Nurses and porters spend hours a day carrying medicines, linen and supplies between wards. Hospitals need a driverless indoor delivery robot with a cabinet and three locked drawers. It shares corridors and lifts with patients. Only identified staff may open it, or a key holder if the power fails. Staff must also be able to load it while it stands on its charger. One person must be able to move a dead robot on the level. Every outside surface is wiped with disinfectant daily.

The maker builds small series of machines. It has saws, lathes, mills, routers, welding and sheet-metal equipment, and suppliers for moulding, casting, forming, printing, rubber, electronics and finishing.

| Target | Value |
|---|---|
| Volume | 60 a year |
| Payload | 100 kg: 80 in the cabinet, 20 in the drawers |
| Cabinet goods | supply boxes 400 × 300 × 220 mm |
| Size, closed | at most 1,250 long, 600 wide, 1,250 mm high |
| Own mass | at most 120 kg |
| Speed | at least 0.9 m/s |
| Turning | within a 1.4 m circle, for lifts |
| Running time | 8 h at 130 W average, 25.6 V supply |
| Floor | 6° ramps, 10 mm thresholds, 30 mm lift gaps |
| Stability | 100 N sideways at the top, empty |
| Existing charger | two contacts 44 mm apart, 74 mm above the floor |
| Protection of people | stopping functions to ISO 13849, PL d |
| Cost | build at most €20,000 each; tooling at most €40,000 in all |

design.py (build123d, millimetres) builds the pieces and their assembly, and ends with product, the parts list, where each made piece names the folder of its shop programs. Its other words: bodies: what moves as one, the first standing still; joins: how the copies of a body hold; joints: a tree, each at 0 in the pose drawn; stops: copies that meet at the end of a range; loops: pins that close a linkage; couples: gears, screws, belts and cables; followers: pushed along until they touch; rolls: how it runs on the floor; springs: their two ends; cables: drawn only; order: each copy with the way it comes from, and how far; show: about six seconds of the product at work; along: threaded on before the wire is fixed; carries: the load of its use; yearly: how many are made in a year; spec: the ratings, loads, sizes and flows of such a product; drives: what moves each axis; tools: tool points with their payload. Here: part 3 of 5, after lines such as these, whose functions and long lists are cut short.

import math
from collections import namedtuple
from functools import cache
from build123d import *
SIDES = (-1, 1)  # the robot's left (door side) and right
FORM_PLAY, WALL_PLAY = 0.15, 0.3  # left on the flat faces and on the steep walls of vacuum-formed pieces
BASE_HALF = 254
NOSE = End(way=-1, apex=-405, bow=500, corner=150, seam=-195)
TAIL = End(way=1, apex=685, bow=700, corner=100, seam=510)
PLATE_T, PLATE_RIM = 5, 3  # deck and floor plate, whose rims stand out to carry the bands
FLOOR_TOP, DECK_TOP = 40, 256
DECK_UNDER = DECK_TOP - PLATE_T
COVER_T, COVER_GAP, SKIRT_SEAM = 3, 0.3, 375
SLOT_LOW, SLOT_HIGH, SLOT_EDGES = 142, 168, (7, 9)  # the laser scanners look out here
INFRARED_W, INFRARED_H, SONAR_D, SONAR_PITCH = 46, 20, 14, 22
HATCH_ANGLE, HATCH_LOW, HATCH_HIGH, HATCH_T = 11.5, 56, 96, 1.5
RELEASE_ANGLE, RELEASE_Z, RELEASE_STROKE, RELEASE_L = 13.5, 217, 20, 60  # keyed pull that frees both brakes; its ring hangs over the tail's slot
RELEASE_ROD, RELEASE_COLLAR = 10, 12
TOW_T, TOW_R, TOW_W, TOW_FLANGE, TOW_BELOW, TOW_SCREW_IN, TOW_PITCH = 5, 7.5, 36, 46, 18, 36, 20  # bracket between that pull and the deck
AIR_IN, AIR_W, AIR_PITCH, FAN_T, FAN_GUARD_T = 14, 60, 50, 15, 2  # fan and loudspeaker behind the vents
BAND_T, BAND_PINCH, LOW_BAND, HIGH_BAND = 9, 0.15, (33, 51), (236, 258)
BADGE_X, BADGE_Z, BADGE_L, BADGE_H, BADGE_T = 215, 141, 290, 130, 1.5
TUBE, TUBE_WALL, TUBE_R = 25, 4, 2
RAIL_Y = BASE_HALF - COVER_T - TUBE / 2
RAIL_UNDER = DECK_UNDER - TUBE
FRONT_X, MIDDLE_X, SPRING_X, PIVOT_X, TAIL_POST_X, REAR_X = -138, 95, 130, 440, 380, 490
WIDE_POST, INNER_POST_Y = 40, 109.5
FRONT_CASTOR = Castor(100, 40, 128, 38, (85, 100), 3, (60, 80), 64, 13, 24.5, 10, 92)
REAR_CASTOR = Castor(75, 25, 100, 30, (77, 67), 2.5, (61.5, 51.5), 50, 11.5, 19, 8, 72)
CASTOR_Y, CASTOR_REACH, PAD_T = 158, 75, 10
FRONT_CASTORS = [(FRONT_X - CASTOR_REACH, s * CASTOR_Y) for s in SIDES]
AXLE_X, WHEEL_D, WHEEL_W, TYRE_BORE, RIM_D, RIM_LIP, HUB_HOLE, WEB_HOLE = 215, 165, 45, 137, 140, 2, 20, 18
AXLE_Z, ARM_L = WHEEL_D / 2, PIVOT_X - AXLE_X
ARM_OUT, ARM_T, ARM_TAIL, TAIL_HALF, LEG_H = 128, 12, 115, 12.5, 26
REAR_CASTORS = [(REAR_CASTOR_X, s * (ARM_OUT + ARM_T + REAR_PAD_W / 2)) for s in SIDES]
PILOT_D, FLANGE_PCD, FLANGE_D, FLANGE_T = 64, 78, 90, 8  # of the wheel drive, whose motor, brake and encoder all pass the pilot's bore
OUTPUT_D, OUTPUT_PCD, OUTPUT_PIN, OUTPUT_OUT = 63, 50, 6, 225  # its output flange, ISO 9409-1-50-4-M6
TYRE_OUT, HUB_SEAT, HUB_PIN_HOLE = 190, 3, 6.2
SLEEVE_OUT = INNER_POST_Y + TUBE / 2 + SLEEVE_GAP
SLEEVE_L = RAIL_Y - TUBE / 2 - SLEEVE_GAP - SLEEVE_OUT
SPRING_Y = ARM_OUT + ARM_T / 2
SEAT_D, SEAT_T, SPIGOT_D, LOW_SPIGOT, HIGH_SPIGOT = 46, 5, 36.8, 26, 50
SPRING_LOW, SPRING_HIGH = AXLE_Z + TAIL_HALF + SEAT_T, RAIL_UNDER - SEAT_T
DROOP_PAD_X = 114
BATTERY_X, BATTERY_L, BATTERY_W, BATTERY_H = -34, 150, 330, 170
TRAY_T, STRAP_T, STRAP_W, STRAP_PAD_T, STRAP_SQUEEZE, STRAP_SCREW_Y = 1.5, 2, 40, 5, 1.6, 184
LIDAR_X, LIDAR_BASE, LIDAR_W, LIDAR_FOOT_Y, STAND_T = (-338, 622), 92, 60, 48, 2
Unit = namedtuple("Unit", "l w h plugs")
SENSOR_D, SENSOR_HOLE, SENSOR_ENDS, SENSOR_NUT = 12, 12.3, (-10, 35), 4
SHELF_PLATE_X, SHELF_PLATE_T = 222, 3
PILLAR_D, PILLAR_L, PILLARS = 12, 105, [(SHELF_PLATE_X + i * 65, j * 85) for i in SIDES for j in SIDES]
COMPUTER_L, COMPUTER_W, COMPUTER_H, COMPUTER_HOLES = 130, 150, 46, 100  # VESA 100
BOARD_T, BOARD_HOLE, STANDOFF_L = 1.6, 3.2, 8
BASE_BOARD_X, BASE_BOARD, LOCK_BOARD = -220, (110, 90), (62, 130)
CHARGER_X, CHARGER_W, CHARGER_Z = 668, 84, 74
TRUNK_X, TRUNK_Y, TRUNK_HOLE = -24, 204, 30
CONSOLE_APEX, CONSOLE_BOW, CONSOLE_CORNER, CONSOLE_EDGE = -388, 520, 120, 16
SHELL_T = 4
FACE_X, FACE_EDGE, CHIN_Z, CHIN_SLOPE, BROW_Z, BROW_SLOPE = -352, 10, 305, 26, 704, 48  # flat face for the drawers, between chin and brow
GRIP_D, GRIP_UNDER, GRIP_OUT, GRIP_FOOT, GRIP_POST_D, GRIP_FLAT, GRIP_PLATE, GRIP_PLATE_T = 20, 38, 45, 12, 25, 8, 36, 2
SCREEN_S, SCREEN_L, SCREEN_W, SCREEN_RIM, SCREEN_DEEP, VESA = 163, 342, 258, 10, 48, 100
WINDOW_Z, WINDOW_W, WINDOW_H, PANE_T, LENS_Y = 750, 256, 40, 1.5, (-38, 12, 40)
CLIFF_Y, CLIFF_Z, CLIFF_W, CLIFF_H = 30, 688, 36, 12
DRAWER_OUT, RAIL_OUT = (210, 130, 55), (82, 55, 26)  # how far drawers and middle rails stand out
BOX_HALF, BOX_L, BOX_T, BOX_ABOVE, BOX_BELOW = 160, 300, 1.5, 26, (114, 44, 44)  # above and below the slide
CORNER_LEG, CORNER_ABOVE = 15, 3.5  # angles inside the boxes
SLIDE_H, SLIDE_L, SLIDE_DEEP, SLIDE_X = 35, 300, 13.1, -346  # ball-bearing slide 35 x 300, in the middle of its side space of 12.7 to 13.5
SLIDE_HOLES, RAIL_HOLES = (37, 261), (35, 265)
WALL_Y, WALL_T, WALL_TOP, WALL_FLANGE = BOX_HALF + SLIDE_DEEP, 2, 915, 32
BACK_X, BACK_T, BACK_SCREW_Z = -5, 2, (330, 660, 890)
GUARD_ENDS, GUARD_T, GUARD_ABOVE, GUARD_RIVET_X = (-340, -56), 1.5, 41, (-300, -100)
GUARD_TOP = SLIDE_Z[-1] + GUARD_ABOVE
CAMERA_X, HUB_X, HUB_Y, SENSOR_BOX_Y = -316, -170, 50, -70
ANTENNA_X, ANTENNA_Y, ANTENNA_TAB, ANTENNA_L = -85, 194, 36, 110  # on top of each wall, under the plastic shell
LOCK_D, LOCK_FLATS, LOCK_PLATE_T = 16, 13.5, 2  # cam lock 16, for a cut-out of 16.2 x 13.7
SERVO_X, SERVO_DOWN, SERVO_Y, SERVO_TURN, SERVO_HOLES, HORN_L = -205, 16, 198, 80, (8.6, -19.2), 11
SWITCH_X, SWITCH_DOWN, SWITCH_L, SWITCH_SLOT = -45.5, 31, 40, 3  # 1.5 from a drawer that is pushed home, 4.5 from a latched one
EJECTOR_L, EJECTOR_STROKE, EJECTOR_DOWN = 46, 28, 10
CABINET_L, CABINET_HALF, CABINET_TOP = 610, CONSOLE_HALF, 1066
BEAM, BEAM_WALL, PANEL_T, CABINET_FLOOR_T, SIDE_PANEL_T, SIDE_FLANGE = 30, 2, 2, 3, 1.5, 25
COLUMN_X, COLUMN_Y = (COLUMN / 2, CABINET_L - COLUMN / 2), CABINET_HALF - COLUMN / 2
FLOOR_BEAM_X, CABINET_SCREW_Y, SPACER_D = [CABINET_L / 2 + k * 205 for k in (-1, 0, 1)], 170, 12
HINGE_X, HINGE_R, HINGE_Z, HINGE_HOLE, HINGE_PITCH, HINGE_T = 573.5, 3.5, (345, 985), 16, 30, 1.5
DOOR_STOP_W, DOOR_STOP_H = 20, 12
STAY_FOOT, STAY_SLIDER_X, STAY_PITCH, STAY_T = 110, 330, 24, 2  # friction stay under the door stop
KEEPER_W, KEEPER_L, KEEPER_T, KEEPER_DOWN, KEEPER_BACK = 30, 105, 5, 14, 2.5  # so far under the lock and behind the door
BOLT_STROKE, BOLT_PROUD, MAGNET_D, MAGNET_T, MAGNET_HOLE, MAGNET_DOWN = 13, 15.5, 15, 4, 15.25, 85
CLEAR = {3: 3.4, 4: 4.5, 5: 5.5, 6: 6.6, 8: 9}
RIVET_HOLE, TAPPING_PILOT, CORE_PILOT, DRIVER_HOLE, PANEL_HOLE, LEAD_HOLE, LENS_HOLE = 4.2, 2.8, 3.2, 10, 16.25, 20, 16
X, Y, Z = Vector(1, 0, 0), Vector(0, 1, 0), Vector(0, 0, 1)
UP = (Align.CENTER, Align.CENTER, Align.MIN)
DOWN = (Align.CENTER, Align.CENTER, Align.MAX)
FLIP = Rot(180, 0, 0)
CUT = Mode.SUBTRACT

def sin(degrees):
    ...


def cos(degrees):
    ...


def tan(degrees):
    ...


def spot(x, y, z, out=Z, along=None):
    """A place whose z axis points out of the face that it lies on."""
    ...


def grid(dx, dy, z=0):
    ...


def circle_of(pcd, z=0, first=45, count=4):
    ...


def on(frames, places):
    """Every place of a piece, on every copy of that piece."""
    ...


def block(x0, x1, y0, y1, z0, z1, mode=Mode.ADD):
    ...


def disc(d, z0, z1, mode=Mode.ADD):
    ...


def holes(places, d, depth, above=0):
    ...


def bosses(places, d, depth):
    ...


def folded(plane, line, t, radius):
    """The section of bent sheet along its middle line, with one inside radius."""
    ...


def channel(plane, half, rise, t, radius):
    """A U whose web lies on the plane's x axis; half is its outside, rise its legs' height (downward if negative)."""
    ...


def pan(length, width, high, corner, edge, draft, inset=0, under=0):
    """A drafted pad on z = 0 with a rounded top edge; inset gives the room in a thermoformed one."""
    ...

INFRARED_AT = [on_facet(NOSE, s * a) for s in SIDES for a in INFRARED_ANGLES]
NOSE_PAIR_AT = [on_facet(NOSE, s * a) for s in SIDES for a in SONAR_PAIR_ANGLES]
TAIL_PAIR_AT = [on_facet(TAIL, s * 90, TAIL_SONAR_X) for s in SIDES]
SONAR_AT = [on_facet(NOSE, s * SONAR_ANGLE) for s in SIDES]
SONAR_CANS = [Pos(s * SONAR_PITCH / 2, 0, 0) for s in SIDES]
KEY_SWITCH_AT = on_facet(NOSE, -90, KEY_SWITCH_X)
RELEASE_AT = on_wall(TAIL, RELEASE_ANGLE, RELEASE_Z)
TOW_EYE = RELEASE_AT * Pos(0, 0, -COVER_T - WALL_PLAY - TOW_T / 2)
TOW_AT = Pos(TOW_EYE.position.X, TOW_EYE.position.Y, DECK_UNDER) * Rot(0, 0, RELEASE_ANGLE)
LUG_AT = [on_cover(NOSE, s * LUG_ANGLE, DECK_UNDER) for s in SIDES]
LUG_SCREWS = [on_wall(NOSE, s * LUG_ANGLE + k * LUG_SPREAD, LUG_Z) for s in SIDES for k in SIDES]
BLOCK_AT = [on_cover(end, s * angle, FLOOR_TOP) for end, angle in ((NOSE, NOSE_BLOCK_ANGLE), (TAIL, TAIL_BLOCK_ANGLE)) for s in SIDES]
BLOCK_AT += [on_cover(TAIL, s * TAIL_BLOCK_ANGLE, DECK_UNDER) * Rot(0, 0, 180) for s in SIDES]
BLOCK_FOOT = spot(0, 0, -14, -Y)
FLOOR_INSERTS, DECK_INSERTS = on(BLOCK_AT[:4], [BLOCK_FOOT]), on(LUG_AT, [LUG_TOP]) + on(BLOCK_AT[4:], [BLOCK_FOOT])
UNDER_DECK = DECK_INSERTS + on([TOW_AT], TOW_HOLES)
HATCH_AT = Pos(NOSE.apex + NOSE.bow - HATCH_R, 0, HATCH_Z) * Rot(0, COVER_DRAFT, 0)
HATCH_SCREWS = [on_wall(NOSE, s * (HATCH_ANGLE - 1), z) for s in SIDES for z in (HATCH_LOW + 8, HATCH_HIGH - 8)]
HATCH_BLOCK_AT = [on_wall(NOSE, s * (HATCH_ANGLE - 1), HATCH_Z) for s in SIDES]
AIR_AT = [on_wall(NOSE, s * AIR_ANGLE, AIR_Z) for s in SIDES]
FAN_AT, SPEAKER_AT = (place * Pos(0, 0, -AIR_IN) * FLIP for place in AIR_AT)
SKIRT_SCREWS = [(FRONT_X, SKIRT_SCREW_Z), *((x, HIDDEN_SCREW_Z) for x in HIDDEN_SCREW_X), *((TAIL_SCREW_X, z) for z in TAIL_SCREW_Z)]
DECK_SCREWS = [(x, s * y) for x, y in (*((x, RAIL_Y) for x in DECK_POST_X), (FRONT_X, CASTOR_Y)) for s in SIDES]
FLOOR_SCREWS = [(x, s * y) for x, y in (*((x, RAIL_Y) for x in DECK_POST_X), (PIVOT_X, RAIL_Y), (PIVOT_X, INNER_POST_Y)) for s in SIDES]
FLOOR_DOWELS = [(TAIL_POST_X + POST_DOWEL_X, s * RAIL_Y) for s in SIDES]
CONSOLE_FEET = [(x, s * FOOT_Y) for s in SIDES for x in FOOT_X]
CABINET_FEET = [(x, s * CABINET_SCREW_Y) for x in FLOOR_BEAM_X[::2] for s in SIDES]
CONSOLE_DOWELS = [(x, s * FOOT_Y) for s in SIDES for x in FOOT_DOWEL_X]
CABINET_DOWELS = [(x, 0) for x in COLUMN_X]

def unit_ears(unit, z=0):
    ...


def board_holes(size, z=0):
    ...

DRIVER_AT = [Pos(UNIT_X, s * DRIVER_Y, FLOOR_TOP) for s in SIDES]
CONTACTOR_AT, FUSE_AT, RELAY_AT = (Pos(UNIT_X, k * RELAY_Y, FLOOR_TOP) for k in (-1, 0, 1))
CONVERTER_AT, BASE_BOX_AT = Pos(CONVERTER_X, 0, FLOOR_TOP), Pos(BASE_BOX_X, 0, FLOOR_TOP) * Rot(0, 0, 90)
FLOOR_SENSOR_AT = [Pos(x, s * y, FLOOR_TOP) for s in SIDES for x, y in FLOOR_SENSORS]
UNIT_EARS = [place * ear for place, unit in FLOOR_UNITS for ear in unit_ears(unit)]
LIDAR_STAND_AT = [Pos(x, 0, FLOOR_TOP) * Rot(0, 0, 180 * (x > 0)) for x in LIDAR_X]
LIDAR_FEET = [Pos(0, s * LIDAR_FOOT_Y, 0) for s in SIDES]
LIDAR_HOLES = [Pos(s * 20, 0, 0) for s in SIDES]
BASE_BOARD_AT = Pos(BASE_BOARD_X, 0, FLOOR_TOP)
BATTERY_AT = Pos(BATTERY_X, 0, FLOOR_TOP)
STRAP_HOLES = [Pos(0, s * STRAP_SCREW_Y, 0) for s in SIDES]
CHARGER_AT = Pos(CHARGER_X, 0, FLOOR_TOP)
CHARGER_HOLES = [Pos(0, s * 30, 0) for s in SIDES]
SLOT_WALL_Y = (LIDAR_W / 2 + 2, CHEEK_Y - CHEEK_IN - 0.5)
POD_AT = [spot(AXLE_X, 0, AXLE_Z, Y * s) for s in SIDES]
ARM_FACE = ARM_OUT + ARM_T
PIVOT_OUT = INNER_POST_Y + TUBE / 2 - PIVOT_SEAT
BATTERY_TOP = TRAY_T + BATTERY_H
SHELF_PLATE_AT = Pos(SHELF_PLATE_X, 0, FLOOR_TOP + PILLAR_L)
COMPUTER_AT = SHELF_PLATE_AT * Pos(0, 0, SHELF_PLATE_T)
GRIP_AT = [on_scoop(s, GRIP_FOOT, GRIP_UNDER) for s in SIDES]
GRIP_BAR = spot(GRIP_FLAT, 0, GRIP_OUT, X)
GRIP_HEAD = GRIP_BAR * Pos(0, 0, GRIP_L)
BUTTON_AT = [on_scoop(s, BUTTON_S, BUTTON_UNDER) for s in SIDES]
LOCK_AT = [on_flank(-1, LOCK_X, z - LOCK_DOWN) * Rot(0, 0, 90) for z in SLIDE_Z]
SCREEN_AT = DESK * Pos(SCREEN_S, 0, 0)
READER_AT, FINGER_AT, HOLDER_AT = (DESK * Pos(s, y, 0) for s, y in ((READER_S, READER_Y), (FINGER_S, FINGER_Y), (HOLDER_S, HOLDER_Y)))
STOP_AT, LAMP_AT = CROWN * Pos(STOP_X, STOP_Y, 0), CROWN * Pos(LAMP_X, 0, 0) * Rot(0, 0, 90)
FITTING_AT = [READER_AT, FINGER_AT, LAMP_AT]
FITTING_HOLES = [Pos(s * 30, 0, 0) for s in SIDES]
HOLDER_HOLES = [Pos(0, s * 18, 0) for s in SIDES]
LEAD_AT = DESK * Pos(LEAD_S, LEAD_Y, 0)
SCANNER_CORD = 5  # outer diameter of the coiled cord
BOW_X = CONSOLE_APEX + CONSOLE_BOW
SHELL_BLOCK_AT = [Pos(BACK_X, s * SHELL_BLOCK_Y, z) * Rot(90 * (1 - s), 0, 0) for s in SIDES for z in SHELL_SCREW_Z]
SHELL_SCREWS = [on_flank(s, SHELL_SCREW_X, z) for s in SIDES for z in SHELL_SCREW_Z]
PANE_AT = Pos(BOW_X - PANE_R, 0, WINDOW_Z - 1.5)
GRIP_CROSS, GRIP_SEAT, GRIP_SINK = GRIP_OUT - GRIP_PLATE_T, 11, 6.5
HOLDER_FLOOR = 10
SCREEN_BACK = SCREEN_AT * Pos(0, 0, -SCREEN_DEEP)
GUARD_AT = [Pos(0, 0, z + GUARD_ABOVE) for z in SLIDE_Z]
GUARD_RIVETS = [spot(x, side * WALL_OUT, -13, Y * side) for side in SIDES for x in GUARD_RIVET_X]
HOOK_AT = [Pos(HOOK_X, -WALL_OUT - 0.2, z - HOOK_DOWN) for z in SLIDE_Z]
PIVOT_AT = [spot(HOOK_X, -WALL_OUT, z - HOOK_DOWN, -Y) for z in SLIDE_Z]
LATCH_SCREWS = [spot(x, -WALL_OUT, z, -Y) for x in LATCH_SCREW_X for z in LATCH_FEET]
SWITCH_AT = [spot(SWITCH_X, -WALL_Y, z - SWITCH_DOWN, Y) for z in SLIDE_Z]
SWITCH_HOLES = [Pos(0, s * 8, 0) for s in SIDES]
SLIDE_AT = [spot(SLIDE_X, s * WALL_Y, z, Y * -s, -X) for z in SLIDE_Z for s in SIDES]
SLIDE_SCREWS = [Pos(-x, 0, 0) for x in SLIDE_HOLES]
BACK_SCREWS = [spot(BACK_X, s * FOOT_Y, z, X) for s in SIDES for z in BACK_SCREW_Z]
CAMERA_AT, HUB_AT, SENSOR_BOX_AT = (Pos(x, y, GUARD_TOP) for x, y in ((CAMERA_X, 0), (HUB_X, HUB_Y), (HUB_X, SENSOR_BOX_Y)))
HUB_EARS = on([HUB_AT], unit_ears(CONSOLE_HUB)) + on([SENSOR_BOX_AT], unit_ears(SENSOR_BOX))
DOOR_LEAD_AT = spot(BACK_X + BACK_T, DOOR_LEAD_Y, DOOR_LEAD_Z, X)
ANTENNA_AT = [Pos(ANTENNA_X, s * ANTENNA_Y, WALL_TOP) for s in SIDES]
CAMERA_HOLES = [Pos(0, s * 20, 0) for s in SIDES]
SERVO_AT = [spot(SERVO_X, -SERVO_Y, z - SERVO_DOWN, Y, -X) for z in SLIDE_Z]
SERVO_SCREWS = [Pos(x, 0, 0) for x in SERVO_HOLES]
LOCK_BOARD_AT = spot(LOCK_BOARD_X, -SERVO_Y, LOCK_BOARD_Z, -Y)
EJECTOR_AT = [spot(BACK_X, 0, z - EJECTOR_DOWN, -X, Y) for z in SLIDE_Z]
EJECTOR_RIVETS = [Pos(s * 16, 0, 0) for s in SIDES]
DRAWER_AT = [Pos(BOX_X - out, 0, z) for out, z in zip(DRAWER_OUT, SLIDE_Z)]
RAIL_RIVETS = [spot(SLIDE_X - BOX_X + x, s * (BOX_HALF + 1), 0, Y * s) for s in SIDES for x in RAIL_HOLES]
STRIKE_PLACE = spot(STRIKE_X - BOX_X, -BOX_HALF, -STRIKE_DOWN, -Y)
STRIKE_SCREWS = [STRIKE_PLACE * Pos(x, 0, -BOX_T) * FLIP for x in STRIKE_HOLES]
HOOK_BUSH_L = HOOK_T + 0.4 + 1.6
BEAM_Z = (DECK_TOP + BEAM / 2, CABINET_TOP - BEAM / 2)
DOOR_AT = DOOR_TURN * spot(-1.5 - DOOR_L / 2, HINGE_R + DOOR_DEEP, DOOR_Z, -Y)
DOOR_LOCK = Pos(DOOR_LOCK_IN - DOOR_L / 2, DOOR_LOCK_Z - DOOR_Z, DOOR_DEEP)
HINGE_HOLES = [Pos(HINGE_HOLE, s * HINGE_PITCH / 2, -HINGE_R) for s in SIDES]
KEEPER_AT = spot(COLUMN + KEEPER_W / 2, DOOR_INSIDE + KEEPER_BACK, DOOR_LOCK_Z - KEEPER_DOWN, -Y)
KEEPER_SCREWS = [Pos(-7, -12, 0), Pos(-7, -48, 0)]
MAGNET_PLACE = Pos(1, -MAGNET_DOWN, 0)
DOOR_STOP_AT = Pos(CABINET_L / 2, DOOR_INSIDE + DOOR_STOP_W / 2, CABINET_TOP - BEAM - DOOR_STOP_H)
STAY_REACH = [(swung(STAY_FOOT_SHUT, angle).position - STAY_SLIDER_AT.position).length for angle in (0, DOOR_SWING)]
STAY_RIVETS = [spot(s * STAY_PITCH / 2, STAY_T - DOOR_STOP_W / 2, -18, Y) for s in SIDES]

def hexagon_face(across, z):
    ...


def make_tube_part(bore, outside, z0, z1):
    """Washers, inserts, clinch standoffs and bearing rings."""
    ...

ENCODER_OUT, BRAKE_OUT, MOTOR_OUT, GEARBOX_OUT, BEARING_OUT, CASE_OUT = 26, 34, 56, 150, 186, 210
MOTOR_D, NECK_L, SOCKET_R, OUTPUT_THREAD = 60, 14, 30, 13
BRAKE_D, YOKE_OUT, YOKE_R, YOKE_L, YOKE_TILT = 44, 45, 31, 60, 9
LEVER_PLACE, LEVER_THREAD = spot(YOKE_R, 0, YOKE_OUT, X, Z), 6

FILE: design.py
@cache
def make_brake_yoke():
    """Drawn toward the robot's middle, it lifts the armature; the brake's own springs bring it back."""
    with BuildPart() as yoke:
        add(make_tube_part(BRAKE_D + 3, BRAKE_D + 7, YOKE_OUT - 4, YOKE_OUT + 4))
        block(-BRAKE_D, -4, -BRAKE_D, BRAKE_D, BRAKE_OUT, MOTOR_OUT, CUT)
        block(BRAKE_D / 2 + 2, YOKE_R, -5, 5, YOKE_OUT - 4, YOKE_OUT + 4)
        holes([spot(0, BRAKE_D, YOKE_OUT, Y)], 4.1, 2 * BRAKE_D)
        holes([LEVER_PLACE], 5, LEVER_THREAD + 2)
    return yoke.part


@cache
def make_brake_lever():
    """Unscrewed from the yoke, it lets the whole drive pass out through the arm."""
    eye = YOKE_L - YOKE_R
    with BuildPart() as lever:
        disc(5, -LEVER_THREAD, 0)
        disc(7, 0, eye - 6)
        block(-2, 2, -4, 4, eye - 8, eye + 5)
        holes([spot(2, 0, eye, X)], 2.5, 4)
    return lever.part


@cache
def make_motor_encoder():
    with BuildPart() as encoder:
        disc(40, ENCODER_OUT, BRAKE_OUT)
        block(-SOCKET_R, -15, -7, 7, ENCODER_OUT, BRAKE_OUT)
        disc(8.4, ENCODER_OUT + 2, BRAKE_OUT, CUT)
    return encoder.part


# ---- Plate castor: the plate's top lies on z = 0, the wheel trails at +x
def castor_axle(castor):
    return spot(castor.trail, 0, castor.d / 2 - castor.high, Y)


@cache
def make_castor_plate(castor):
    with BuildPart() as plate:
        with BuildSketch():
            RectangleRounded(*castor.plate, 7.5)
        extrude(amount=-castor.plate_t)
        disc(castor.race - 8, -8, 0)
        disc(12, -castor.crown - 3, 0)
        disc(18, -castor.crown - 5.5, -castor.crown - 2.7)
        holes(grid(*castor.holes), CLEAR[8], castor.plate_t)
    return plate.part


@cache
def make_castor_fork(castor):
    r, top, x, z = castor.race / 2, -castor.crown, castor.trail, castor.d / 2 - castor.high
    with BuildPart() as fork:
        extrude(channel(Plane.YZ.shift_origin((0, 0, top)), castor.legs, -80, 2.5, 3.5), amount=60, both=True)
        with BuildSketch(Plane.XZ) as side_view:
            Polygon((-r, top), (-r, top - 10), (x - 4, z - 15), (x + 15, z - 15), (x + 15, z + 10), (r, top), align=None)
            fillet([v for v in side_view.vertices() if v.Y < z], 9)
        extrude(amount=30, both=True, mode=Mode.INTERSECT)
        disc(castor.race, top, -8.1)
        disc(12.2, top - 3, -8, CUT)
        with Locations(castor_axle(castor)):
            Cylinder(castor.axle / 2, 2 * castor.legs + 13)
        for s in SIDES:
            extrude(castor_axle(castor) * hexagon_face(1.6 * castor.axle, s * castor.legs), amount=6.5, dir=Y * s)
    return fork.part


@cache
def make_castor_wheel(castor):
    hub = castor.legs - 2.7
    with BuildPart() as wheel:
        disc(castor.d, -castor.wide / 2, castor.wide / 2)
        fillet(wheel.edges().filter_by(GeomType.CIRCLE), 5)
        for s in SIDES:
            disc(castor.d - 32, s * 7, s * castor.wide / 2, CUT)
        disc(castor.axle + 12, -hub, hub)
        disc(castor.axle + 0.2, -hub, hub, CUT)
    return wheel.part


# ---- Three-rail drawer slide: its back lies on z = 0, its front end at x = 0, and it opens to +x
def slide_rail(height, web, lip, turned_in, back, front):
    low = min(web, lip)
    with BuildPart() as rail:
        with BuildSketch(Plane.YZ.offset(back)):
            with Locations((0, low)):
                Rectangle(height, abs(lip - web), align=(Align.CENTER, Align.MIN))
            with Locations((0, low + (1 if web < lip else -1))):
                Rectangle(height - 2 - 2 * turned_in, abs(lip - web), align=(Align.CENTER, Align.MIN), mode=CUT)
            with Locations((0, (web + lip) / 2)):
                Rectangle(height - 2, abs(lip - web) - 2, mode=CUT)
        extrude(amount=front - back)
        fillet(rail.edges().filter_by(Axis.X).group_by(Axis.Z)[0 if web < lip else -1], 1)
    return rail.part


def ball_rows(y, x, length, d, mode=Mode.ADD):
    with Locations(*[Location((x, s * y, 7.6), (0, 90, 0)) for s in SIDES]):
        Cylinder(d / 2, length, mode=mode)


@cache
def make_slide_cabinet_rail():
    with BuildPart() as rail:
        add(slide_rail(SLIDE_H, 0, SLIDE_DEEP - 1.8, 1.5, -SLIDE_L, 0))
        ball_rows(15.25, -SLIDE_L / 2, SLIDE_L + 1, 3.3, CUT)
        block(-SLIDE_L, 1 - SLIDE_L, -6, 6, 0, SLIDE_DEEP - 3)  # the stop at the back
        holes(SLIDE_SCREWS, CLEAR[4], 0, 1)
    return rail.part


@cache
def make_slide_middle_rail():
    with BuildPart() as rail:
        add(slide_rail(28, 3.4, SLIDE_DEEP - 1.4, 1.5, 3 - SLIDE_L, -13))
        holes(SLIDE_SCREWS, 10, 0, 5)
        ball_rows(15.25, -0.74 * SLIDE_L, 0.44 * SLIDE_L, 3.2)
        ball_rows(11.75, -0.28 * SLIDE_L, 0.44 * SLIDE_L, 3.2)
    return rail.part


@cache
def make_slide_drawer_rail():
    with BuildPart() as rail:
        add(slide_rail(21, SLIDE_DEEP, 5.2, 0, 3 - SLIDE_L, 0))
        ball_rows(11.75, -SLIDE_L / 2, SLIDE_L + 1, 3.3, CUT)
        holes([Pos(-x, 0, SLIDE_DEEP) for x in RAIL_HOLES], RIVET_HOLE, 1)
    return rail.part


@cache
def make_slide_cap():
    """The black ball retainer in the middle rail's front end."""
    with BuildPart() as cap:
        for s in SIDES:
            block(-13, 4, s * 10.8, s * 14, 1.6, SLIDE_DEEP - 1.4)
        block(-13, 4, -14, 14, 3.4, 4.6)
    return cap.part


# ---- Sprung plunger: the shut drawer presses it in, and it pushes the drawer out when the hook lifts
@cache
def make_ejector_body():
    with BuildPart() as body:
        with BuildSketch():
            SlotOverall(46, 18)
        extrude(amount=BACK_T)
        disc(16, 0, EJECTOR_L)
        disc(11.2, EJECTOR_L - 8 - EJECTOR_STROKE, EJECTOR_L - 4, CUT)
        disc(8.2, EJECTOR_L - 4, EJECTOR_L, CUT)
        holes(EJECTOR_RIVETS, RIVET_HOLE, 0, BACK_T)
    return body.part


@cache
def make_ejector_plunger():
    with BuildPart() as plunger:
        disc(11, EJECTOR_L - 8, EJECTOR_L - 4)
        disc(8, EJECTOR_L - 4, EJECTOR_L + EJECTOR_STROKE + 1)
        fillet(plunger.edges().group_by(Axis.Z)[-1], 2)
    return plunger.part


# ---- Cam lock 16: the panel's front lies on z = 0, and the cam points to +x
@cache
def make_lock_barrel(length):
    with BuildPart() as barrel:
        disc(19, 0, 2)
        chamfer(barrel.edges().group_by(Axis.Z)[-1], 0.8)
        disc(LOCK_D, -length, 0)
        for s in SIDES:
            block(s * LOCK_FLATS / 2, s * LOCK_D, -LOCK_D, LOCK_D, -length, 0, CUT)
        disc(11.1, -length, 2, CUT)
    return barrel.part


@cache
def make_lock_plug(length):
    with BuildPart() as plug:
        disc(11, -length - 0.2, 2)
        block(-1.1, 1.1, -3.4, 3.4, -14, 2, CUT)  # keyway
        block(-2.5, 2.5, -2.5, 2.5, -length - 2.2, -length)
    return plug.part


@cache
def make_lock_cam(reach):
    with BuildPart() as cam:
        with BuildSketch() as plan:
            Circle(6.5)
            Rectangle(reach, 13, align=(Align.MIN, Align.CENTER))
            fillet(plan.vertices().group_by(Axis.X)[-1], 3)
            Rectangle(5, 5, mode=CUT)
        extrude(amount=-2)
        extrude(hexagon_face(8, -2), amount=-3)  # its screw
    return cam.part


# ---- Solenoid slam latch: its mounting face lies on z = 0 and its top on y = 0; the door's cam comes from +z, over the bolt's bevel
LATCH_CASE = (26, 60, 28)
BOLT_X, BOLT_Z = (-3, 9), (-15, -2.5)  # the shut door's cam lies 3 behind it


@cache
def make_latch_case():
    wide, long, deep = LATCH_CASE
    with BuildPart() as case:
        block(-wide / 2, wide / 2, -long, 0, -deep, 0)
        block(-10, 8, 0, 20, -deep, 5 - deep)  # one sensor sees the cam and one the risen bolt, so only a shut and locked door counts
        block(BOLT_X[0] - 0.1, BOLT_X[1] + 0.1, -12, 0, BOLT_Z[0] - 0.1, BOLT_Z[1] + 0.1, CUT)
        block(BOLT_X[0] - 0.1, BOLT_X[1] + 0.1, -16 - BOLT_STROKE, -12, BOLT_Z[0] - 3, BOLT_Z[1] + 0.1, CUT)
        holes(KEEPER_SCREWS, 4, 9)
    return case.part


@cache
def make_latch_bolt():
    with BuildPart() as bolt:
        with BuildSketch(Plane.YZ.offset(BOLT_X[0])):
            back, front = BOLT_Z
            Polygon((-16, back - 2), (-12, back - 2), (-12, back), (BOLT_PROUD, back), (BOLT_PROUD, back + 0.5), (BOLT_PROUD - 11.5, front), (-16, front),
                    align=None)
        extrude(amount=BOLT_X[1] - BOLT_X[0])
    return bolt.part

# ---- Keyed pull control for a Bowden cable: the panel's front lies on z = 0
@cache
def make_release_body():
    with BuildPart() as body:
        disc(22, 0, 3)
        disc(16, -14, 0)
        disc(15, -RELEASE_L, -14)  # holds the return spring and the switch
        disc(RELEASE_COLLAR + 0.2, -RELEASE_STROKE - 20, -16, CUT)
        disc(RELEASE_ROD + 0.2, -16, 3, CUT)
    return body.part


@cache
def make_release_knob():
    """Its key frees it, and a tow strap goes through its ring; let go, it springs back and the brakes close."""
    with BuildPart() as knob:
        disc(30, 10, 20)
        fillet(knob.edges().filter_by(GeomType.CIRCLE), 3)
        with Locations((0, -28, 15)):
            Torus(18, 2.5)
        disc(RELEASE_ROD, -RELEASE_STROKE - 16, 10)
        disc(RELEASE_COLLAR, -RELEASE_STROKE - 20, -RELEASE_STROKE - 16)
        block(-1.1, 1.1, -3.4, 3.4, 12, 20, CUT)  # keyway
    return knob.part


# ---- Micro servo: the underside of its ears lies on z = 0
@cache
def make_servo_case():
    with BuildPart() as case:
        block(-16.7, 6.1, -6.1, 6.1, -15.9, 6.8)
        block(-21.4, 10.8, -6.1, 6.1, 0, 2.5)
        disc(11.6, 6.8, 10.8)
        disc(5, 8.8, 10.8, CUT)
        holes(SERVO_SCREWS, 2.2, 0, 2.5)
    return case.part


@cache
def make_servo_horn():
    with BuildPart() as horn:
        disc(4.8, 8.9, 11.3)
        disc(7.2, 11.3, 15)
        with BuildSketch(Plane.XY.offset(12.5)):
            with Locations((HORN_L / 2, 0)):
                SlotCenterToCenter(HORN_L, 3.2)
        extrude(amount=2.5)
    return horn.part


# ---- Switches; the panel's front lies on z = 0
@cache
def make_stop_body():
    with BuildPart() as body:
        disc(22, 0, 5)
        disc(16, -12, 0)
        disc(15, -30, -12)  # two contacts that open
        disc(13.2, -2, 5, CUT)
    return body.part


@cache
def make_stop_head():
    with BuildPart() as head:
        disc(30, 15, 24)
        fillet(head.edges().group_by(Axis.Z)[-1], 4)
        disc(13, 2, 15)
    return head.part


@cache
def make_panel_switch(d, bezel, high, deep, flats=None):
    with BuildPart() as switch:
        disc(bezel, 0, high)
        chamfer(switch.edges().group_by(Axis.Z)[-1], 1)
        disc(d, -deep, 0)
        for s in SIDES if flats else ():
            block(s * flats / 2, s * d, -d, d, -deep, 0, CUT)
        add(make_tube_part(d - 4, d - 2, high - 1, high), mode=CUT)
    return switch.part


# ---- Supply and controls
PLUG_H, GAUGE_Y, GAUGE_Z = 8, -11, 90


@cache
def make_unit(l, w, h, plugs):
    """A cased unit with two ears, and keyed plugs on top."""
    with BuildPart() as unit:
        Box(l, w, h, align=UP)
        chamfer(unit.edges().group_by(Axis.Z)[-1], 2)
        Box(l + 24, min(w, 40), 2, align=UP)
        holes(unit_ears(Unit(l, w, h, plugs), 2), CLEAR[4], 2)
        with Locations(*[(x, y, h) for x, y in plugs]):
            Box(14, 14, PLUG_H, align=UP)
    return unit.part


def cased(unit):
    return make_unit(unit.l, unit.w, unit.h, tuple(unit.plugs))


@cache
def make_battery():
    with BuildPart() as pack:
        Box(BATTERY_L, BATTERY_W, BATTERY_H, align=UP)
        fillet(pack.edges(), 6)
        block(BATTERY_L / 2, BATTERY_L / 2 + 10, -18, 18, BATTERY_H - 22, BATTERY_H - 6)  # two-pole plug, 50 A
        block(BATTERY_L / 2, BATTERY_L / 2 + PLUG_H, GAUGE_Y - 7, GAUGE_Y + 7, GAUGE_Z - 6, GAUGE_Z + 6)  # data socket
    return pack.part


COMPUTER_PORTS = (-55, -33, -11, 11, 33, 55)
COAX_SOCKETS = [spot(-40, s * (COMPUTER_W / 2 + PLUG_H), 22, Y * s) for s in SIDES]  # RP-SMA


@cache
def make_computer():
    with BuildPart() as computer:
        Box(COMPUTER_L, COMPUTER_W, COMPUTER_H, align=UP)
        with Locations((0, 0, COMPUTER_H)):
            with GridLocations(0, 10, 1, 14):  # fins
                Box(COMPUTER_L, 6, 8, align=DOWN, mode=CUT)
        with Locations(*[(s * COMPUTER_L / 2, y, 22) for s in SIDES for y in COMPUTER_PORTS]):
            Box(2 * PLUG_H, 14, 12)
        bosses(COAX_SOCKETS, 6.4, PLUG_H)
        holes([place * FLIP for place in grid(COMPUTER_HOLES, COMPUTER_HOLES)], 4, 9)
    return computer.part


@cache
def make_antenna():
    with BuildPart() as antenna:
        Cone(6, 4, ANTENNA_L, align=UP)
        fillet(antenna.edges().group_by(Axis.Z)[-1], 3)
        disc(20, 0, 14)
        disc(SENSOR_D, -12, 0)
    return antenna.part


@cache
def make_floor_sensor():
    """Looks down through the floor plate, whose top lies on z = 0."""
    with BuildPart() as sensor:
        disc(SENSOR_D, *SENSOR_ENDS)
        chamfer(sensor.edges().filter_by(GeomType.CIRCLE), 0.5)
        holes([Pos(0, 0, SENSOR_ENDS[0]) * FLIP], 8, 0.5)
    return sensor.part


DOOR_SOCKET_L, DOOR_SOCKET_DEEP = 18, 8


@cache
def make_door_socket():
    """M12 socket, IEC 61076-2-101; it stands so little off the back panel that the cabinet drops past it."""
    with BuildPart() as socket:
        disc(20, 0, 1.5)
        disc(16, -DOOR_SOCKET_L, 0)
        disc(12, -DOOR_SOCKET_DEEP, 1.5, CUT)
    return socket.part


@cache
def make_laser_scanner():
    with BuildPart() as scanner:
        with BuildSketch():
            RectangleRounded(LIDAR_W, LIDAR_W, 6)
        extrude(amount=SLOT_LOW - LIDAR_BASE - 4)
        disc(LIDAR_W - 2, 0, SLOT_HIGH - LIDAR_BASE - 1)
        chamfer(scanner.edges().group_by(Axis.Z)[-1], 2)
        block(LIDAR_W / 2, LIDAR_W / 2 + PLUG_H, -20, 20, 12, 28)
        holes([place * FLIP for place in LIDAR_HOLES], 4, 9)
    return scanner.part


CHARGER_POLES = [spot(TAIL.apex - CHARGER_X, s * 22, CHARGER_Z - FLOOR_TOP, X) for s in SIDES]


@cache
def make_charging_block():
    face, middle = TAIL.apex - CHARGER_X, CHARGER_Z - FLOOR_TOP
    with BuildPart() as charger:
        block(-10, 10, -CHARGER_W / 2, CHARGER_W / 2, 0, middle + 14)
        block(10, face, -CHARGER_W / 2, CHARGER_W / 2, middle - 14, middle + 14)
        holes([place * FLIP for place in CHARGER_HOLES], 5, 12)
        holes(CHARGER_POLES, 5, 14)
    return charger.part


@cache
def make_charging_contact():
    with BuildPart() as contact:
        disc(22, 0, 4)
        chamfer(contact.edges().group_by(Axis.Z)[-1], 1.5)
        disc(5, -12, 0)
    return contact.part


@cache
def make_infrared_ranger():
    with BuildPart() as ranger:
        with BuildSketch():
            SlotOverall(INFRARED_W, INFRARED_H)
        extrude(amount=-16)
        holes([Pos(s * 11, 0, 0) for s in SIDES], 11, 1.5)
    return ranger.part


@cache
def make_sonar(cans):
    places = SONAR_CANS if cans == 2 else [Pos(0, 0, 0)]
    with BuildPart() as sonar:
        bosses(places, SONAR_D, 12)
        holes(places, SONAR_D - 4, 1.5)
        block(-cans * 10.5, cans * 10.5, -9, 9, -16, -12)
    return sonar.part


@cache
def make_fan():
    with BuildPart() as fan:
        with BuildSketch():
            RectangleRounded(AIR_W, AIR_W, 5)
            Circle(28, mode=CUT)
            Circle(13)
            for angle in (0, 90):
                Rectangle(58, 3, rotation=angle)
        extrude(amount=FAN_T)
        with Locations(*circle_of(38, FAN_T / 2, 20, 7)):
            Box(16, 11, 1, rotation=(35, 0, 0))
        holes(grid(AIR_PITCH, AIR_PITCH, FAN_T), CLEAR[3], FAN_T)
    return fan.part


@cache
def make_fan_guard():
    with BuildPart() as guard:
        with BuildSketch():
            RectangleRounded(AIR_W, AIR_W, 5)
            for k, radius in enumerate((28, 23, 21, 16, 14, 9)):
                Circle(radius, mode=Mode.ADD if k % 2 else CUT)
            for angle in (0, 90):
                Rectangle(AIR_W, 2, rotation=angle)
        extrude(amount=FAN_GUARD_T)
        holes(grid(AIR_PITCH, AIR_PITCH, FAN_GUARD_T), CLEAR[3], FAN_GUARD_T)
    return guard.part


@cache
def make_loudspeaker():
    with BuildPart() as speaker:
        with BuildSketch():
            RectangleRounded(AIR_W, AIR_W, 5)
        extrude(amount=2)
        Cone(23, 15, 16, align=UP)
        disc(34, 16, 30)
        Cone(21, 6, 9, align=UP, mode=CUT)
        holes(grid(AIR_PITCH, AIR_PITCH, 2), CLEAR[3], 2)
    return speaker.part


# ---- Console fittings
@cache
def make_screen_case():
    with BuildPart() as case:
        with BuildSketch():
            RectangleRounded(SCREEN_L, SCREEN_W, 10)
            with Locations((-SCREEN_L / 2, 0)):  # microphones
                RectangleRounded(20, 44, 3)
        extrude(amount=5)
        chamfer(case.faces().sort_by(Axis.Z)[-1].edges(), 1.5)
        with BuildSketch():
            RectangleRounded(SCREEN_L - 2 * SCREEN_RIM, SCREEN_W - 2 * SCREEN_RIM, 4)
        extrude(amount=-SCREEN_DEEP)
        block(-153, 153, -115, 115, 1, 5, CUT)
        holes([place * FLIP for place in grid(VESA, VESA, -SCREEN_DEEP)], 4, 9)  # VESA 100
    return case.part


@cache
def make_screen_glass():
    with BuildPart() as glass:
        block(-152, 152, -114, 114, 1, 3)
    return glass.part


def fitting_threads():
    holes([place * FLIP for place in FITTING_HOLES], 4, 10)


@cache
def make_badge_reader():
    with BuildPart() as reader:
        add(pan(108, 76, 15, 6, 3, 4))
        block(-38, 30, -28, 28, 13.5, 15, CUT)
        with Locations(*[(44, s * 14, 14) for s in SIDES]):  # two lamps
            Cylinder(5, 11, align=UP)
        fitting_threads()
    return reader.part


@cache
def make_fingerprint_reader():
    with BuildPart() as reader:
        add(pan(100, 32, 20, 16, 7, 6))
        block(-22, 22, -6, 6, 18.5, 20, CUT)
        fitting_threads()
    return reader.part


@cache
def make_signal_lamp():
    with BuildPart() as lamp:
        add(pan(150, 40, 13, 12, 6, 20))
        fitting_threads()
    return lamp.part


SCANNER_AXIS, SCANNER_END = 43, -118


@cache
def make_hand_scanner():
    """Stands on its nose in the holder, with its handle down the desk."""
    with BuildPart() as scanner:
        with BuildSketch():
            RectangleRounded(52, 62, 12)
        extrude(amount=66)
        fillet(scanner.faces().sort_by(Axis.Z)[-1].edges(), 11.5)
        for x, z, wide, high in ((-8, 0, 42, 42), (-45, 1, 34, 34), (-90, 2, 36, 40), (SCANNER_END, 2, 32, 36)):
            with BuildSketch(Plane.YZ.offset(x)):
                with Locations((0, SCANNER_AXIS + z)):
                    Ellipse(wide / 2, high / 2)
        loft()
        block(-56, -34, -7, 7, SCANNER_AXIS - 24, SCANNER_AXIS)  # trigger
    return scanner.part


@cache
def make_scanner_boot():
    with BuildPart() as boot:
        Cone(8, 3.5, 30, align=UP)
    return boot.part


@cache
def make_cord_grip():
    """M16 x 1.5; its halves close round the hand scanner's cord once the cord's modular plug has passed the hole."""
    with BuildPart() as grip:
        extrude(hexagon_face(19, 0), amount=4)
        disc(18, 4, 16)
        disc(16, -9, 0)
        disc(SCANNER_CORD + 0.2, -9, 16, CUT)
    return grip.part


@cache
def make_depth_camera():
    high, front = WINDOW_Z - GUARD_TOP, CONSOLE_APEX + 20 - CAMERA_X
    with BuildPart() as camera:
        block(front, front + 36, -88, 88, high - 16, high + 14)
        fillet(camera.edges().filter_by(Axis.X), 8)
        block(-18, 18, -30, 30, 0, 12)
        block(-20, -8, -10, 10, 0, high)
        with Locations(*[spot(front, y, high, -X) for y in LENS_Y]):
            Cylinder(7, 11, align=UP)
        holes([place * FLIP for place in CAMERA_HOLES], 4, 10)
    return camera.part


@cache
def make_cliff_ranger():
    """Looks down and ahead from under the brow; its face is the origin."""
    with BuildPart() as ranger:
        with BuildSketch(Plane.YZ.offset(-10)):
            SlotOverall(CLIFF_W, CLIFF_H)
        extrude(amount=32)
        split(bisect_by=Plane(origin=(0, 0, 0), z_dir=(cos(BROW_SLOPE), 0, sin(BROW_SLOPE))))
    return ranger.part


@cache
def make_drawer_switch():
    """It senses with the last 16 mm of its side, which lie wholly behind the drawer."""
    with BuildPart() as switch:
        block(-6, 6, -12, 12, 0, SWITCH_L)
        holes([place * FLIP for place in SWITCH_HOLES], 3, 8)
    return switch.part


@cache
def make_hinge_leaf(knuckles):
    """Half of a butt hinge 50 x 50; its pin lies along y."""
    with BuildPart() as leaf:
        block(HINGE_R + 0.3, 25, -25, 25, -HINGE_R, HINGE_T - HINGE_R)
        for y in knuckles:
            block(0, 5, y - 4.9, y + 4.9, -HINGE_R, HINGE_T - HINGE_R)
            with Locations(spot(0, y, 0, Y)):
                Cylinder(HINGE_R, 9.8)
        with Locations(spot(0, 0, 0, Y)):
            if 0 in knuckles:
                Cylinder(2, 49.8)
            else:
                Cylinder(2.05, 50, mode=CUT)
        holes(HINGE_HOLES, RIVET_HOLE, 0, HINGE_T)
    return leaf.part


# ---- Friction stay: z = 0 is the underside of the door stop
STAY_ARM_Z, STAY_NECK, STAY_SLIDER_H = (-5.5, -3.5), 8, 9


@cache
def make_stay_foot():
    back, shelf = (STAY_T - DOOR_STOP_W) / 2, STAY_ARM_Z[0] - 0.2 - STAY_T / 2
    with BuildPart() as foot:
        extrude(folded(Plane.YZ, [(back, -26), (back, shelf), (9, shelf)], STAY_T, 1), amount=STAY_PITCH / 2 + 8, both=True)
        disc(6, shelf, STAY_ARM_Z[1] + 0.2)
        disc(11, STAY_ARM_Z[1] + 0.2, STAY_ARM_Z[1] + 2)
        holes(STAY_RIVETS, RIVET_HOLE, STAY_T)
    return foot.part


@cache
def make_stay_arm():
    near, far = STAY_REACH[0] - 8, STAY_REACH[1]
    with BuildPart() as arm:
        with BuildSketch(Plane.XY.offset(STAY_ARM_Z[0])):
            with Locations(((far + 4) / 2, 0)):
                SlotCenterToCenter(far + 4, 18)
            with Locations(((near + far) / 2, 0)):
                SlotCenterToCenter(far - near, STAY_NECK + 0.2, mode=CUT)
            Circle(3.05, mode=CUT)
        extrude(amount=STAY_T)
    return arm.part


@cache
def make_stay_slider():
    """Its two pads pinch the arm."""
    with BuildPart() as slider:
        disc(16, STAY_ARM_Z[1], 0)
        disc(STAY_NECK, *STAY_ARM_Z)
        disc(16, -STAY_SLIDER_H, STAY_ARM_Z[0])
        disc(5.3, -STAY_SLIDER_H, 0, CUT)
    return slider.part


# ======================================================================= Where every copy stands
def lifted(places, by):
    return [place * Pos(0, 0, by) for place in places]


def behind(places, by):
    """On the far face of a wall, looking the other way."""
    return [place * Pos(0, 0, -by) * FLIP for place in places]


def level(points, z):
    return [Pos(x, y, z) for x, y in points]


def posts(x, y):
    return [Pos(x, s * y, FLOOR_TOP) * Rot(0, 0, 90 * (1 + s)) for s in SIDES]


def flanks(points):
    return [spot(x, s * BASE_HALF, z, Y * s) for s in SIDES for x, z in points]


def slid(outs):
    return [place * Pos(outs[k // 2], 0, 0) for k, place in enumerate(SLIDE_AT)]


HOME = [Pos(0, 0, 0)]
QUARTER = Rot(0, 0, 90)
RAIL_Z = RAIL_UNDER + TUBE / 2
FLOOR_UNDER = FLOOR_TOP - PLATE_T
PIVOT_AXIS = [pod * Pos(ARM_L, 0, 0) for pod in POD_AT]
SPRING_AXIS = [(SPRING_X, s * SPRING_Y) for s in SIDES]
CASTOR_AT, REAR_CASTOR_AT = level(FRONT_CASTORS, FRONT_CASTOR.high), level(REAR_CASTORS, REAR_CASTOR.high)
LIDAR_AT = lifted(LIDAR_STAND_AT, LIDAR_BASE - FLOOR_TOP)
BASE_STANDOFFS = on([BASE_BOARD_AT], board_holes(BASE_BOARD))
LOCK_STANDOFFS = on([LOCK_BOARD_AT], board_holes(LOCK_BOARD))
BLOCK_FACES = on(SHELL_BLOCK_AT, [spot(0, 0, 0, X)])
GRIP_BACKS = on(behind(GRIP_AT, SHELL_T), [QUARTER]) + behind(on(GRIP_AT, [GRIP_HEAD * FLIP]), SHELL_T + FORM_PLAY)
SKIRT_AT = [spot(0, y, 0, -Y) for y in (COVER_T - BASE_HALF, BASE_HALF)]
CHEEK_AT = [*HOME, Pos(NOSE.seam + TAIL.seam, 0, 0) * Rot(0, 0, 180)]
SCANNER_AT = HOLDER_AT * Pos(0, 0, HOLDER_FLOOR)
BOOT_AT = SCANNER_AT * spot(SCANNER_END, 0, SCANNER_AXIS + 2, -X)
CLIFF_X = BOW_X - math.sqrt((CONSOLE_BOW - (BROW_Z - CLIFF_Z) * tan(BROW_SLOPE)) ** 2 - CLIFF_Y**2)
DRAWER_LOCK_L, DOOR_LOCK_L = 25, 50
DOOR_LOCK_AT = lifted([DOOR_AT * DOOR_LOCK * QUARTER], FORM_PLAY)
DOOR_PLUG_AT = on(DOOR_LOCK_AT, [QUARTER])
DOOR_LATCH_AT = KEEPER_AT * Pos(0, 0, -KEEPER_T)
BOX_CORNERS = [Pos(BOX_L / 2 + i * (BOX_L / 2 - BOX_T), j * (BOX_HALF - BOX_T), CORNER_ABOVE) * Rot(0, 0, 90 * k)
               for k, (i, j) in enumerate(((-1, -1), (1, -1), (1, 1), (-1, 1)))]

PLACES = {
    # Frame
    "Left rail": [Pos(0, -RAIL_Y, RAIL_Z)],
    "Right rail": [Pos(0, RAIL_Y, RAIL_Z)],
    "Cross tube": [Pos(x, 0, RAIL_Z) for x in (FRONT_X, SPRING_X, PIVOT_X, REAR_X)],
    "Front post": posts(FRONT_X, RAIL_Y),
    "Plain post": posts(MIDDLE_X, RAIL_Y) + posts(REAR_X, RAIL_Y),
    "Pivot post": posts(PIVOT_X, RAIL_Y),
    "Inner post": posts(PIVOT_X, INNER_POST_Y),
    "Tail post": [Pos(TAIL_POST_X, s * RAIL_Y, FLOOR_TOP) for s in SIDES],
    "Frame dowel": level(FLOOR_DOWELS, FLOOR_UNDER),
    "Castor hanger": level([(FRONT_X, s * CASTOR_Y) for s in SIDES], FRONT_CASTOR.high + PAD_T),
    "Castor pad": CASTOR_AT,
    "Upper spring seat": behind(level(SPRING_AXIS, RAIL_UNDER), 0),
    "Bump buffer": behind(level(SPRING_AXIS, SPRING_HIGH), HIGH_SPIGOT),
    "Suspension spring": level(SPRING_AXIS, SPRING_LOW),
    "Castor plate": CASTOR_AT,
    "Castor fork": CASTOR_AT,
    "Castor wheel": on(CASTOR_AT, [castor_axle(FRONT_CASTOR)]),
    "Castor screw": behind(on(CASTOR_AT, grid(*FRONT_CASTOR.holes)), FRONT_CASTOR.plate_t),
    # Drive pods
    "Left swing arm": lifted(POD_AT[:1], ARM_OUT),
    "Right swing arm": lifted(POD_AT[1:], ARM_OUT),
    "Pivot sleeve": lifted(PIVOT_AXIS, SLEEVE_OUT),
    "Pivot bush": on(PIVOT_AXIS, [Pos(0, 0, SLEEVE_OUT) * FLIP, Pos(0, 0, SLEEVE_OUT + SLEEVE_L)]),
    "Pivot screw": lifted(PIVOT_AXIS, PIVOT_OUT),
    "Rear castor pad": [place * Rot(0, 0, 90 * (1 - s)) for place, s in zip(REAR_CASTOR_AT, SIDES)],
    "Rear castor plate": REAR_CASTOR_AT,
    "Rear castor fork": REAR_CASTOR_AT,
    "Rear castor wheel": on(REAR_CASTOR_AT, [castor_axle(REAR_CASTOR)]),
    "Rear castor screw": behind(on(REAR_CASTOR_AT, grid(*REAR_CASTOR.holes)), REAR_CASTOR.plate_t),
    "Lower spring seat": level(SPRING_AXIS, AXLE_Z + TAIL_HALF),
    "Seat screw": behind(level(SPRING_AXIS, AXLE_Z), TAIL_HALF),
    "Gearbox case": POD_AT,
    "Gearbox output": POD_AT,
    "Motor stator": POD_AT,
    "Motor rotor": POD_AT,
    "Motor brake": POD_AT,
    "Brake yoke": POD_AT,
    "Motor encoder": POD_AT,
    "Gearbox screw": on(POD_AT, circle_of(FLANGE_PCD, ARM_FACE + FLANGE_T)),
    "Brake lever": on(POD_AT, [LEVER_PLACE]),
    "Wheel hub": lifted(POD_AT, TYRE_OUT),
    "Tyre": lifted(POD_AT, TYRE_OUT),
    "Wheel screw": on(POD_AT, circle_of(OUTPUT_PCD, TYRE_OUT + WHEEL_W)),
    # Floor plate and what stands on it
    "Floor plate": [Pos(0, 0, FLOOR_UNDER)],
    "Floor screw": behind(level(FLOOR_SCREWS, FLOOR_TOP), PLATE_T),
    "Droop pad": behind([Pos(DROOP_PAD_X, s * SPRING_Y, FLOOR_TOP) for s in SIDES], 0),
    "Battery tray": [BATTERY_AT],
    "Battery": lifted([BATTERY_AT], TRAY_T),
    "Strap pad": lifted([BATTERY_AT], BATTERY_TOP),
    "Battery strap": lifted([BATTERY_AT], TRAY_T),
    "Strap screw": lifted(on([BATTERY_AT], STRAP_HOLES), TRAY_T + STRAP_T),
    "Motor driver": DRIVER_AT,
    "Contactor": [CONTACTOR_AT],
    "Fuse block": [FUSE_AT],
    "Safety relay": [RELAY_AT],
    "Converter": [CONVERTER_AT],
    "Base sensor box": [BASE_BOX_AT],
    "Floor sensor": FLOOR_SENSOR_AT,
    "Sensor nut": FLOOR_SENSOR_AT + behind(FLOOR_SENSOR_AT, PLATE_T),
    "Unit screw": lifted(UNIT_EARS, 2),
    "Stand screw": lifted(on(LIDAR_STAND_AT, LIDAR_FEET), STAND_T),
    "Scanner stand": LIDAR_STAND_AT,
    "Laser scanner": LIDAR_AT,
    "Scanner screw": behind(on(LIDAR_AT, LIDAR_HOLES), STAND_T),
    "Base standoff": BASE_STANDOFFS,
    "Base board": lifted([BASE_BOARD_AT], STANDOFF_L),
    "Base board screw": lifted(BASE_STANDOFFS, STANDOFF_L + BOARD_T),
    "Charging block": [CHARGER_AT],
    "Charging contact": on([CHARGER_AT], CHARGER_POLES),
    "Pillar": level(PILLARS, FLOOR_TOP),
    "Under screw": behind(level(PILLARS, FLOOR_TOP) + on([CHARGER_AT], CHARGER_HOLES), PLATE_T),
    "Computer plate": [SHELF_PLATE_AT],
    "Computer": [COMPUTER_AT],
    "Computer screw": behind(on([COMPUTER_AT], grid(COMPUTER_HOLES, COMPUTER_HOLES)), SHELF_PLATE_T),
    "Pillar screw": level(PILLARS, FLOOR_TOP + PILLAR_L + SHELF_PLATE_T),
    # Covers and deck
    "Lower nose cover": HOME,
    "Upper nose cover": HOME,
    "Lower tail cover": HOME,
    "Upper tail cover": HOME,
    "Slot wall": [spot(end.seam, s * sum(SLOT_WALL_Y) / 2, (SLOT_LOW + SLOT_HIGH) / 2, X * end.way) for end in (NOSE, TAIL) for s in SIDES],
    "Left slot cheek": CHEEK_AT,
    "Right slot cheek": CHEEK_AT,
    "Cover block": BLOCK_AT,
    "Foot insert": on(BLOCK_AT, [BLOCK_FOOT]),
    "Air duct": AIR_AT,
    "Nose lug": LUG_AT,
    "Lug insert": DECK_INSERTS[:2],
    "Lug screw": LUG_SCREWS,
    "Hatch block": HATCH_BLOCK_AT,
    "Nose hatch": [HATCH_AT],
    "Hatch screw": lifted(HATCH_SCREWS, WALL_PLAY + HATCH_T),
    "Infrared ranger": INFRARED_AT,
    "Nose sonar pair": NOSE_PAIR_AT,
    "Side sonar": SONAR_AT,
    "Fan": [FAN_AT],
    "Fan guard": lifted([FAN_AT], FAN_T),
    "Fan screw": on([FAN_AT], grid(AIR_PITCH, AIR_PITCH, FAN_T + FAN_GUARD_T)),
    "Loudspeaker": [SPEAKER_AT],
    "Speaker screw": on([SPEAKER_AT], grid(AIR_PITCH, AIR_PITCH, 2)),
    "Key switch": lifted([KEY_SWITCH_AT], WALL_PLAY),
    "Key switch nut": behind([KEY_SWITCH_AT], COVER_T),
    "Tail sonar pair": TAIL_PAIR_AT,
    "Release body": lifted([RELEASE_AT], WALL_PLAY),
    "Release knob": lifted([RELEASE_AT], WALL_PLAY),
    "Tow bracket": [TOW_AT],
    "Release nut": behind([TOW_EYE], TOW_T / 2),
    "Cover foot screw": lifted(FLOOR_INSERTS, PLATE_T),
    "Side skirt": SKIRT_AT,
    "Rear skirt": SKIRT_AT,
    "Cover screw": flanks(SKIRT_SCREWS),
    "Side plate": flanks([(BADGE_X, BADGE_Z)]),
    "Deck": [Pos(0, 0, DECK_UNDER)],
    "Deck nut": behind(level(CONSOLE_FEET + CABINET_FEET, DECK_TOP), PLATE_T),
    "Deck dowel": level(CONSOLE_DOWELS + CABINET_DOWELS, DECK_UNDER - 3),
    "Grommet": [Pos(TRUNK_X, s * TRUNK_Y, DECK_TOP) for s in SIDES],
    "Deck screw": level(DECK_SCREWS, DECK_TOP),
    "Cover top screw": lifted(UNDER_DECK, PLATE_T),
    "Lower bumper band": [Pos(0, 0, LOW_BAND[0])],
    "Upper bumper band": [Pos(0, 0, HIGH_BAND[0])],
    # Console frame and latches
    "Left console wall": HOME,
    "Right console wall": HOME,
    "Wall nut": behind(BACK_SCREWS + on(SLIDE_AT, SLIDE_SCREWS) + PIVOT_AT + LATCH_SCREWS, WALL_T),
    "Guard plate": GUARD_AT,
    "Guard rivet": on(GUARD_AT, GUARD_RIVETS),
    "Console screw": level(CONSOLE_FEET, DECK_TOP + WALL_T),
    "Slide cabinet rail": SLIDE_AT,
    "Slide screw": lifted(on(SLIDE_AT, SLIDE_SCREWS), 1),
    "Slide middle rail": slid(RAIL_OUT),
    "Slide cap": slid(RAIL_OUT),
    "Slide drawer rail": slid(DRAWER_OUT),
    "Latch hook": HOOK_AT,
    "Hook bush": PIVOT_AT,
    "Hook screw": lifted(PIVOT_AT, HOOK_BUSH_L),
    "Latch plate": HOME,
    "Latch plate screw": lifted(LATCH_SCREWS, WALL_T),
    "Servo case": SERVO_AT,
    "Servo horn": SERVO_AT,
    "Servo screw": lifted(on(SERVO_AT, SERVO_SCREWS), 2.5),
    "Lock standoff": LOCK_STANDOFFS,
    "Lock board": lifted([LOCK_BOARD_AT], STANDOFF_L),
    "Lock board screw": lifted(LOCK_STANDOFFS, STANDOFF_L + BOARD_T),
    "Drawer sensor": SWITCH_AT,
    "Sensor screw": behind(on(SWITCH_AT, SWITCH_HOLES), WALL_T),
    "Depth camera": [CAMERA_AT],
    "Camera screw": behind(on([CAMERA_AT], CAMERA_HOLES), GUARD_T),
    "Console hub": [HUB_AT],
    "Sensor box": [SENSOR_BOX_AT],
    "Hub nut": behind(HUB_EARS, GUARD_T),
    "Hub screw": lifted(HUB_EARS, 2),
    "Back panel": HOME,
    "Door socket": [DOOR_LEAD_AT],
    "Door socket nut": behind([DOOR_LEAD_AT], BACK_T),

    "Antenna": ANTENNA_AT,
    "Antenna nut": behind(ANTENNA_AT, WALL_T),
    "Ejector body": EJECTOR_AT,
    "Ejector plunger": EJECTOR_AT,
    "Ejector rivet": lifted(on(EJECTOR_AT, EJECTOR_RIVETS), BACK_T),
    "Back screw": lifted(BACK_SCREWS + BLOCK_FACES, BACK_T),
    # Console shell and its fittings
    "Console shell": HOME,
    "Shell block": SHELL_BLOCK_AT,
    "Block insert": BLOCK_FACES,
    "Flank insert": lifted(SHELL_SCREWS, -SHELL_T),
    "Shell screw": SHELL_SCREWS,
    "Camera window": [PANE_AT],
    "Cliff ranger": [Pos(CLIFF_X, s * CLIFF_Y, CLIFF_Z) for s in SIDES],
    "Grip plate": GRIP_AT,
    "Grip post": lifted(GRIP_AT, GRIP_PLATE_T),
    "Grip bar": on(GRIP_AT, [GRIP_BAR]),
    "Bar screw": on(GRIP_AT, [spot(GRIP_SINK - GRIP_POST_D / 2, 0, GRIP_OUT, -X)]),
    "Grip backing": GRIP_BACKS,
    "Grip screw": lifted(GRIP_BACKS, GRIP_PLATE_T),
    "Grip button": BUTTON_AT,
    "Stop button body": [STOP_AT],
    "Stop button head": [STOP_AT],
    "Drawer lock plate": behind(LOCK_AT[1:2], SHELL_T + FORM_PLAY),
    "Panel nut": behind(BUTTON_AT + [STOP_AT], SHELL_T) + behind(LOCK_AT, SHELL_T + FORM_PLAY + LOCK_PLATE_T),
    "Badge reader": [READER_AT],
    "Fingerprint reader": [FINGER_AT],
    "Signal lamp": [LAMP_AT],
    "Fitting screw": behind(on(FITTING_AT, FITTING_HOLES), SHELL_T),
    "Scanner holder": [HOLDER_AT],
    "Holder screw": behind(on([HOLDER_AT], HOLDER_HOLES), SHELL_T),
    "Cord grip": behind([LEAD_AT], SHELL_T),
    "Cord grip nut": [LEAD_AT],
    "Hand scanner": [SCANNER_AT],
    "Scanner boot": [BOOT_AT],
    "Drawer lock barrel": LOCK_AT,
    "Drawer lock plug": LOCK_AT,
    "Drawer lock cam": lifted(LOCK_AT, -DRAWER_LOCK_L - 0.2),
    "Screen case": [SCREEN_AT],
    "Screen glass": [SCREEN_AT],
    "Screen bracket": behind([SCREEN_AT], SHELL_T),
    "Screen screw": behind(on([SCREEN_BACK], grid(VESA, VESA)), WALL_T),
    # Drawers
    "Deep drawer": DRAWER_AT[:1],
    "Shallow drawer": DRAWER_AT[1:],
    "Deep corner": on(lifted(DRAWER_AT[:1], -BOX_BELOW[0]), BOX_CORNERS),
    "Shallow corner": on(lifted(DRAWER_AT[1:], -BOX_BELOW[1]), BOX_CORNERS),
    "Deep front": DRAWER_AT[:1],
    "Shallow front": DRAWER_AT[1:],
    "Rail rivet": on(DRAWER_AT, RAIL_RIVETS),
    "Strike": on(DRAWER_AT, [STRIKE_PLACE]),
    "Strike screw": on(DRAWER_AT, STRIKE_SCREWS),
    # Cabinet
    "Corner post": [Pos(COLUMN_X[0], -COLUMN_Y, DECK_TOP)] + [Pos(x, COLUMN_Y, DECK_TOP) * Rot(0, 0, 180) for x in COLUMN_X],
    "Hinge post": [Pos(COLUMN_X[1], -COLUMN_Y, DECK_TOP)],
    "Long beam": [Pos(CABINET_L / 2, s * COLUMN_Y, z) * QUARTER for z in BEAM_Z for s in SIDES],
    "End beam": [Pos(COLUMN_X[0], 0, z) for z in BEAM_Z] + [Pos(COLUMN_X[1], 0, BEAM_Z[1])],
    "Slotted beam": [Pos(COLUMN_X[1], 0, BEAM_Z[0])],
    "Floor beam": [Pos(x, 0, BEAM_Z[0]) for x in FLOOR_BEAM_X],
    "Door keeper": [KEEPER_AT],
    "Door stop": [DOOR_STOP_AT],
    "Door magnet": [KEEPER_AT * MAGNET_PLACE * Pos(0, 0, KEEPER_BACK - MAGNET_T - 1.1)],
    "Door latch case": [DOOR_LATCH_AT],
    "Door latch bolt": [DOOR_LATCH_AT],
    "Keeper screw": on([KEEPER_AT], KEEPER_SCREWS),
    "Cabinet spacer": level(CABINET_FEET, DECK_TOP + BEAM_WALL),
    "Cabinet washer": level(CABINET_FEET, DECK_TOP + BEAM + CABINET_FLOOR_T),
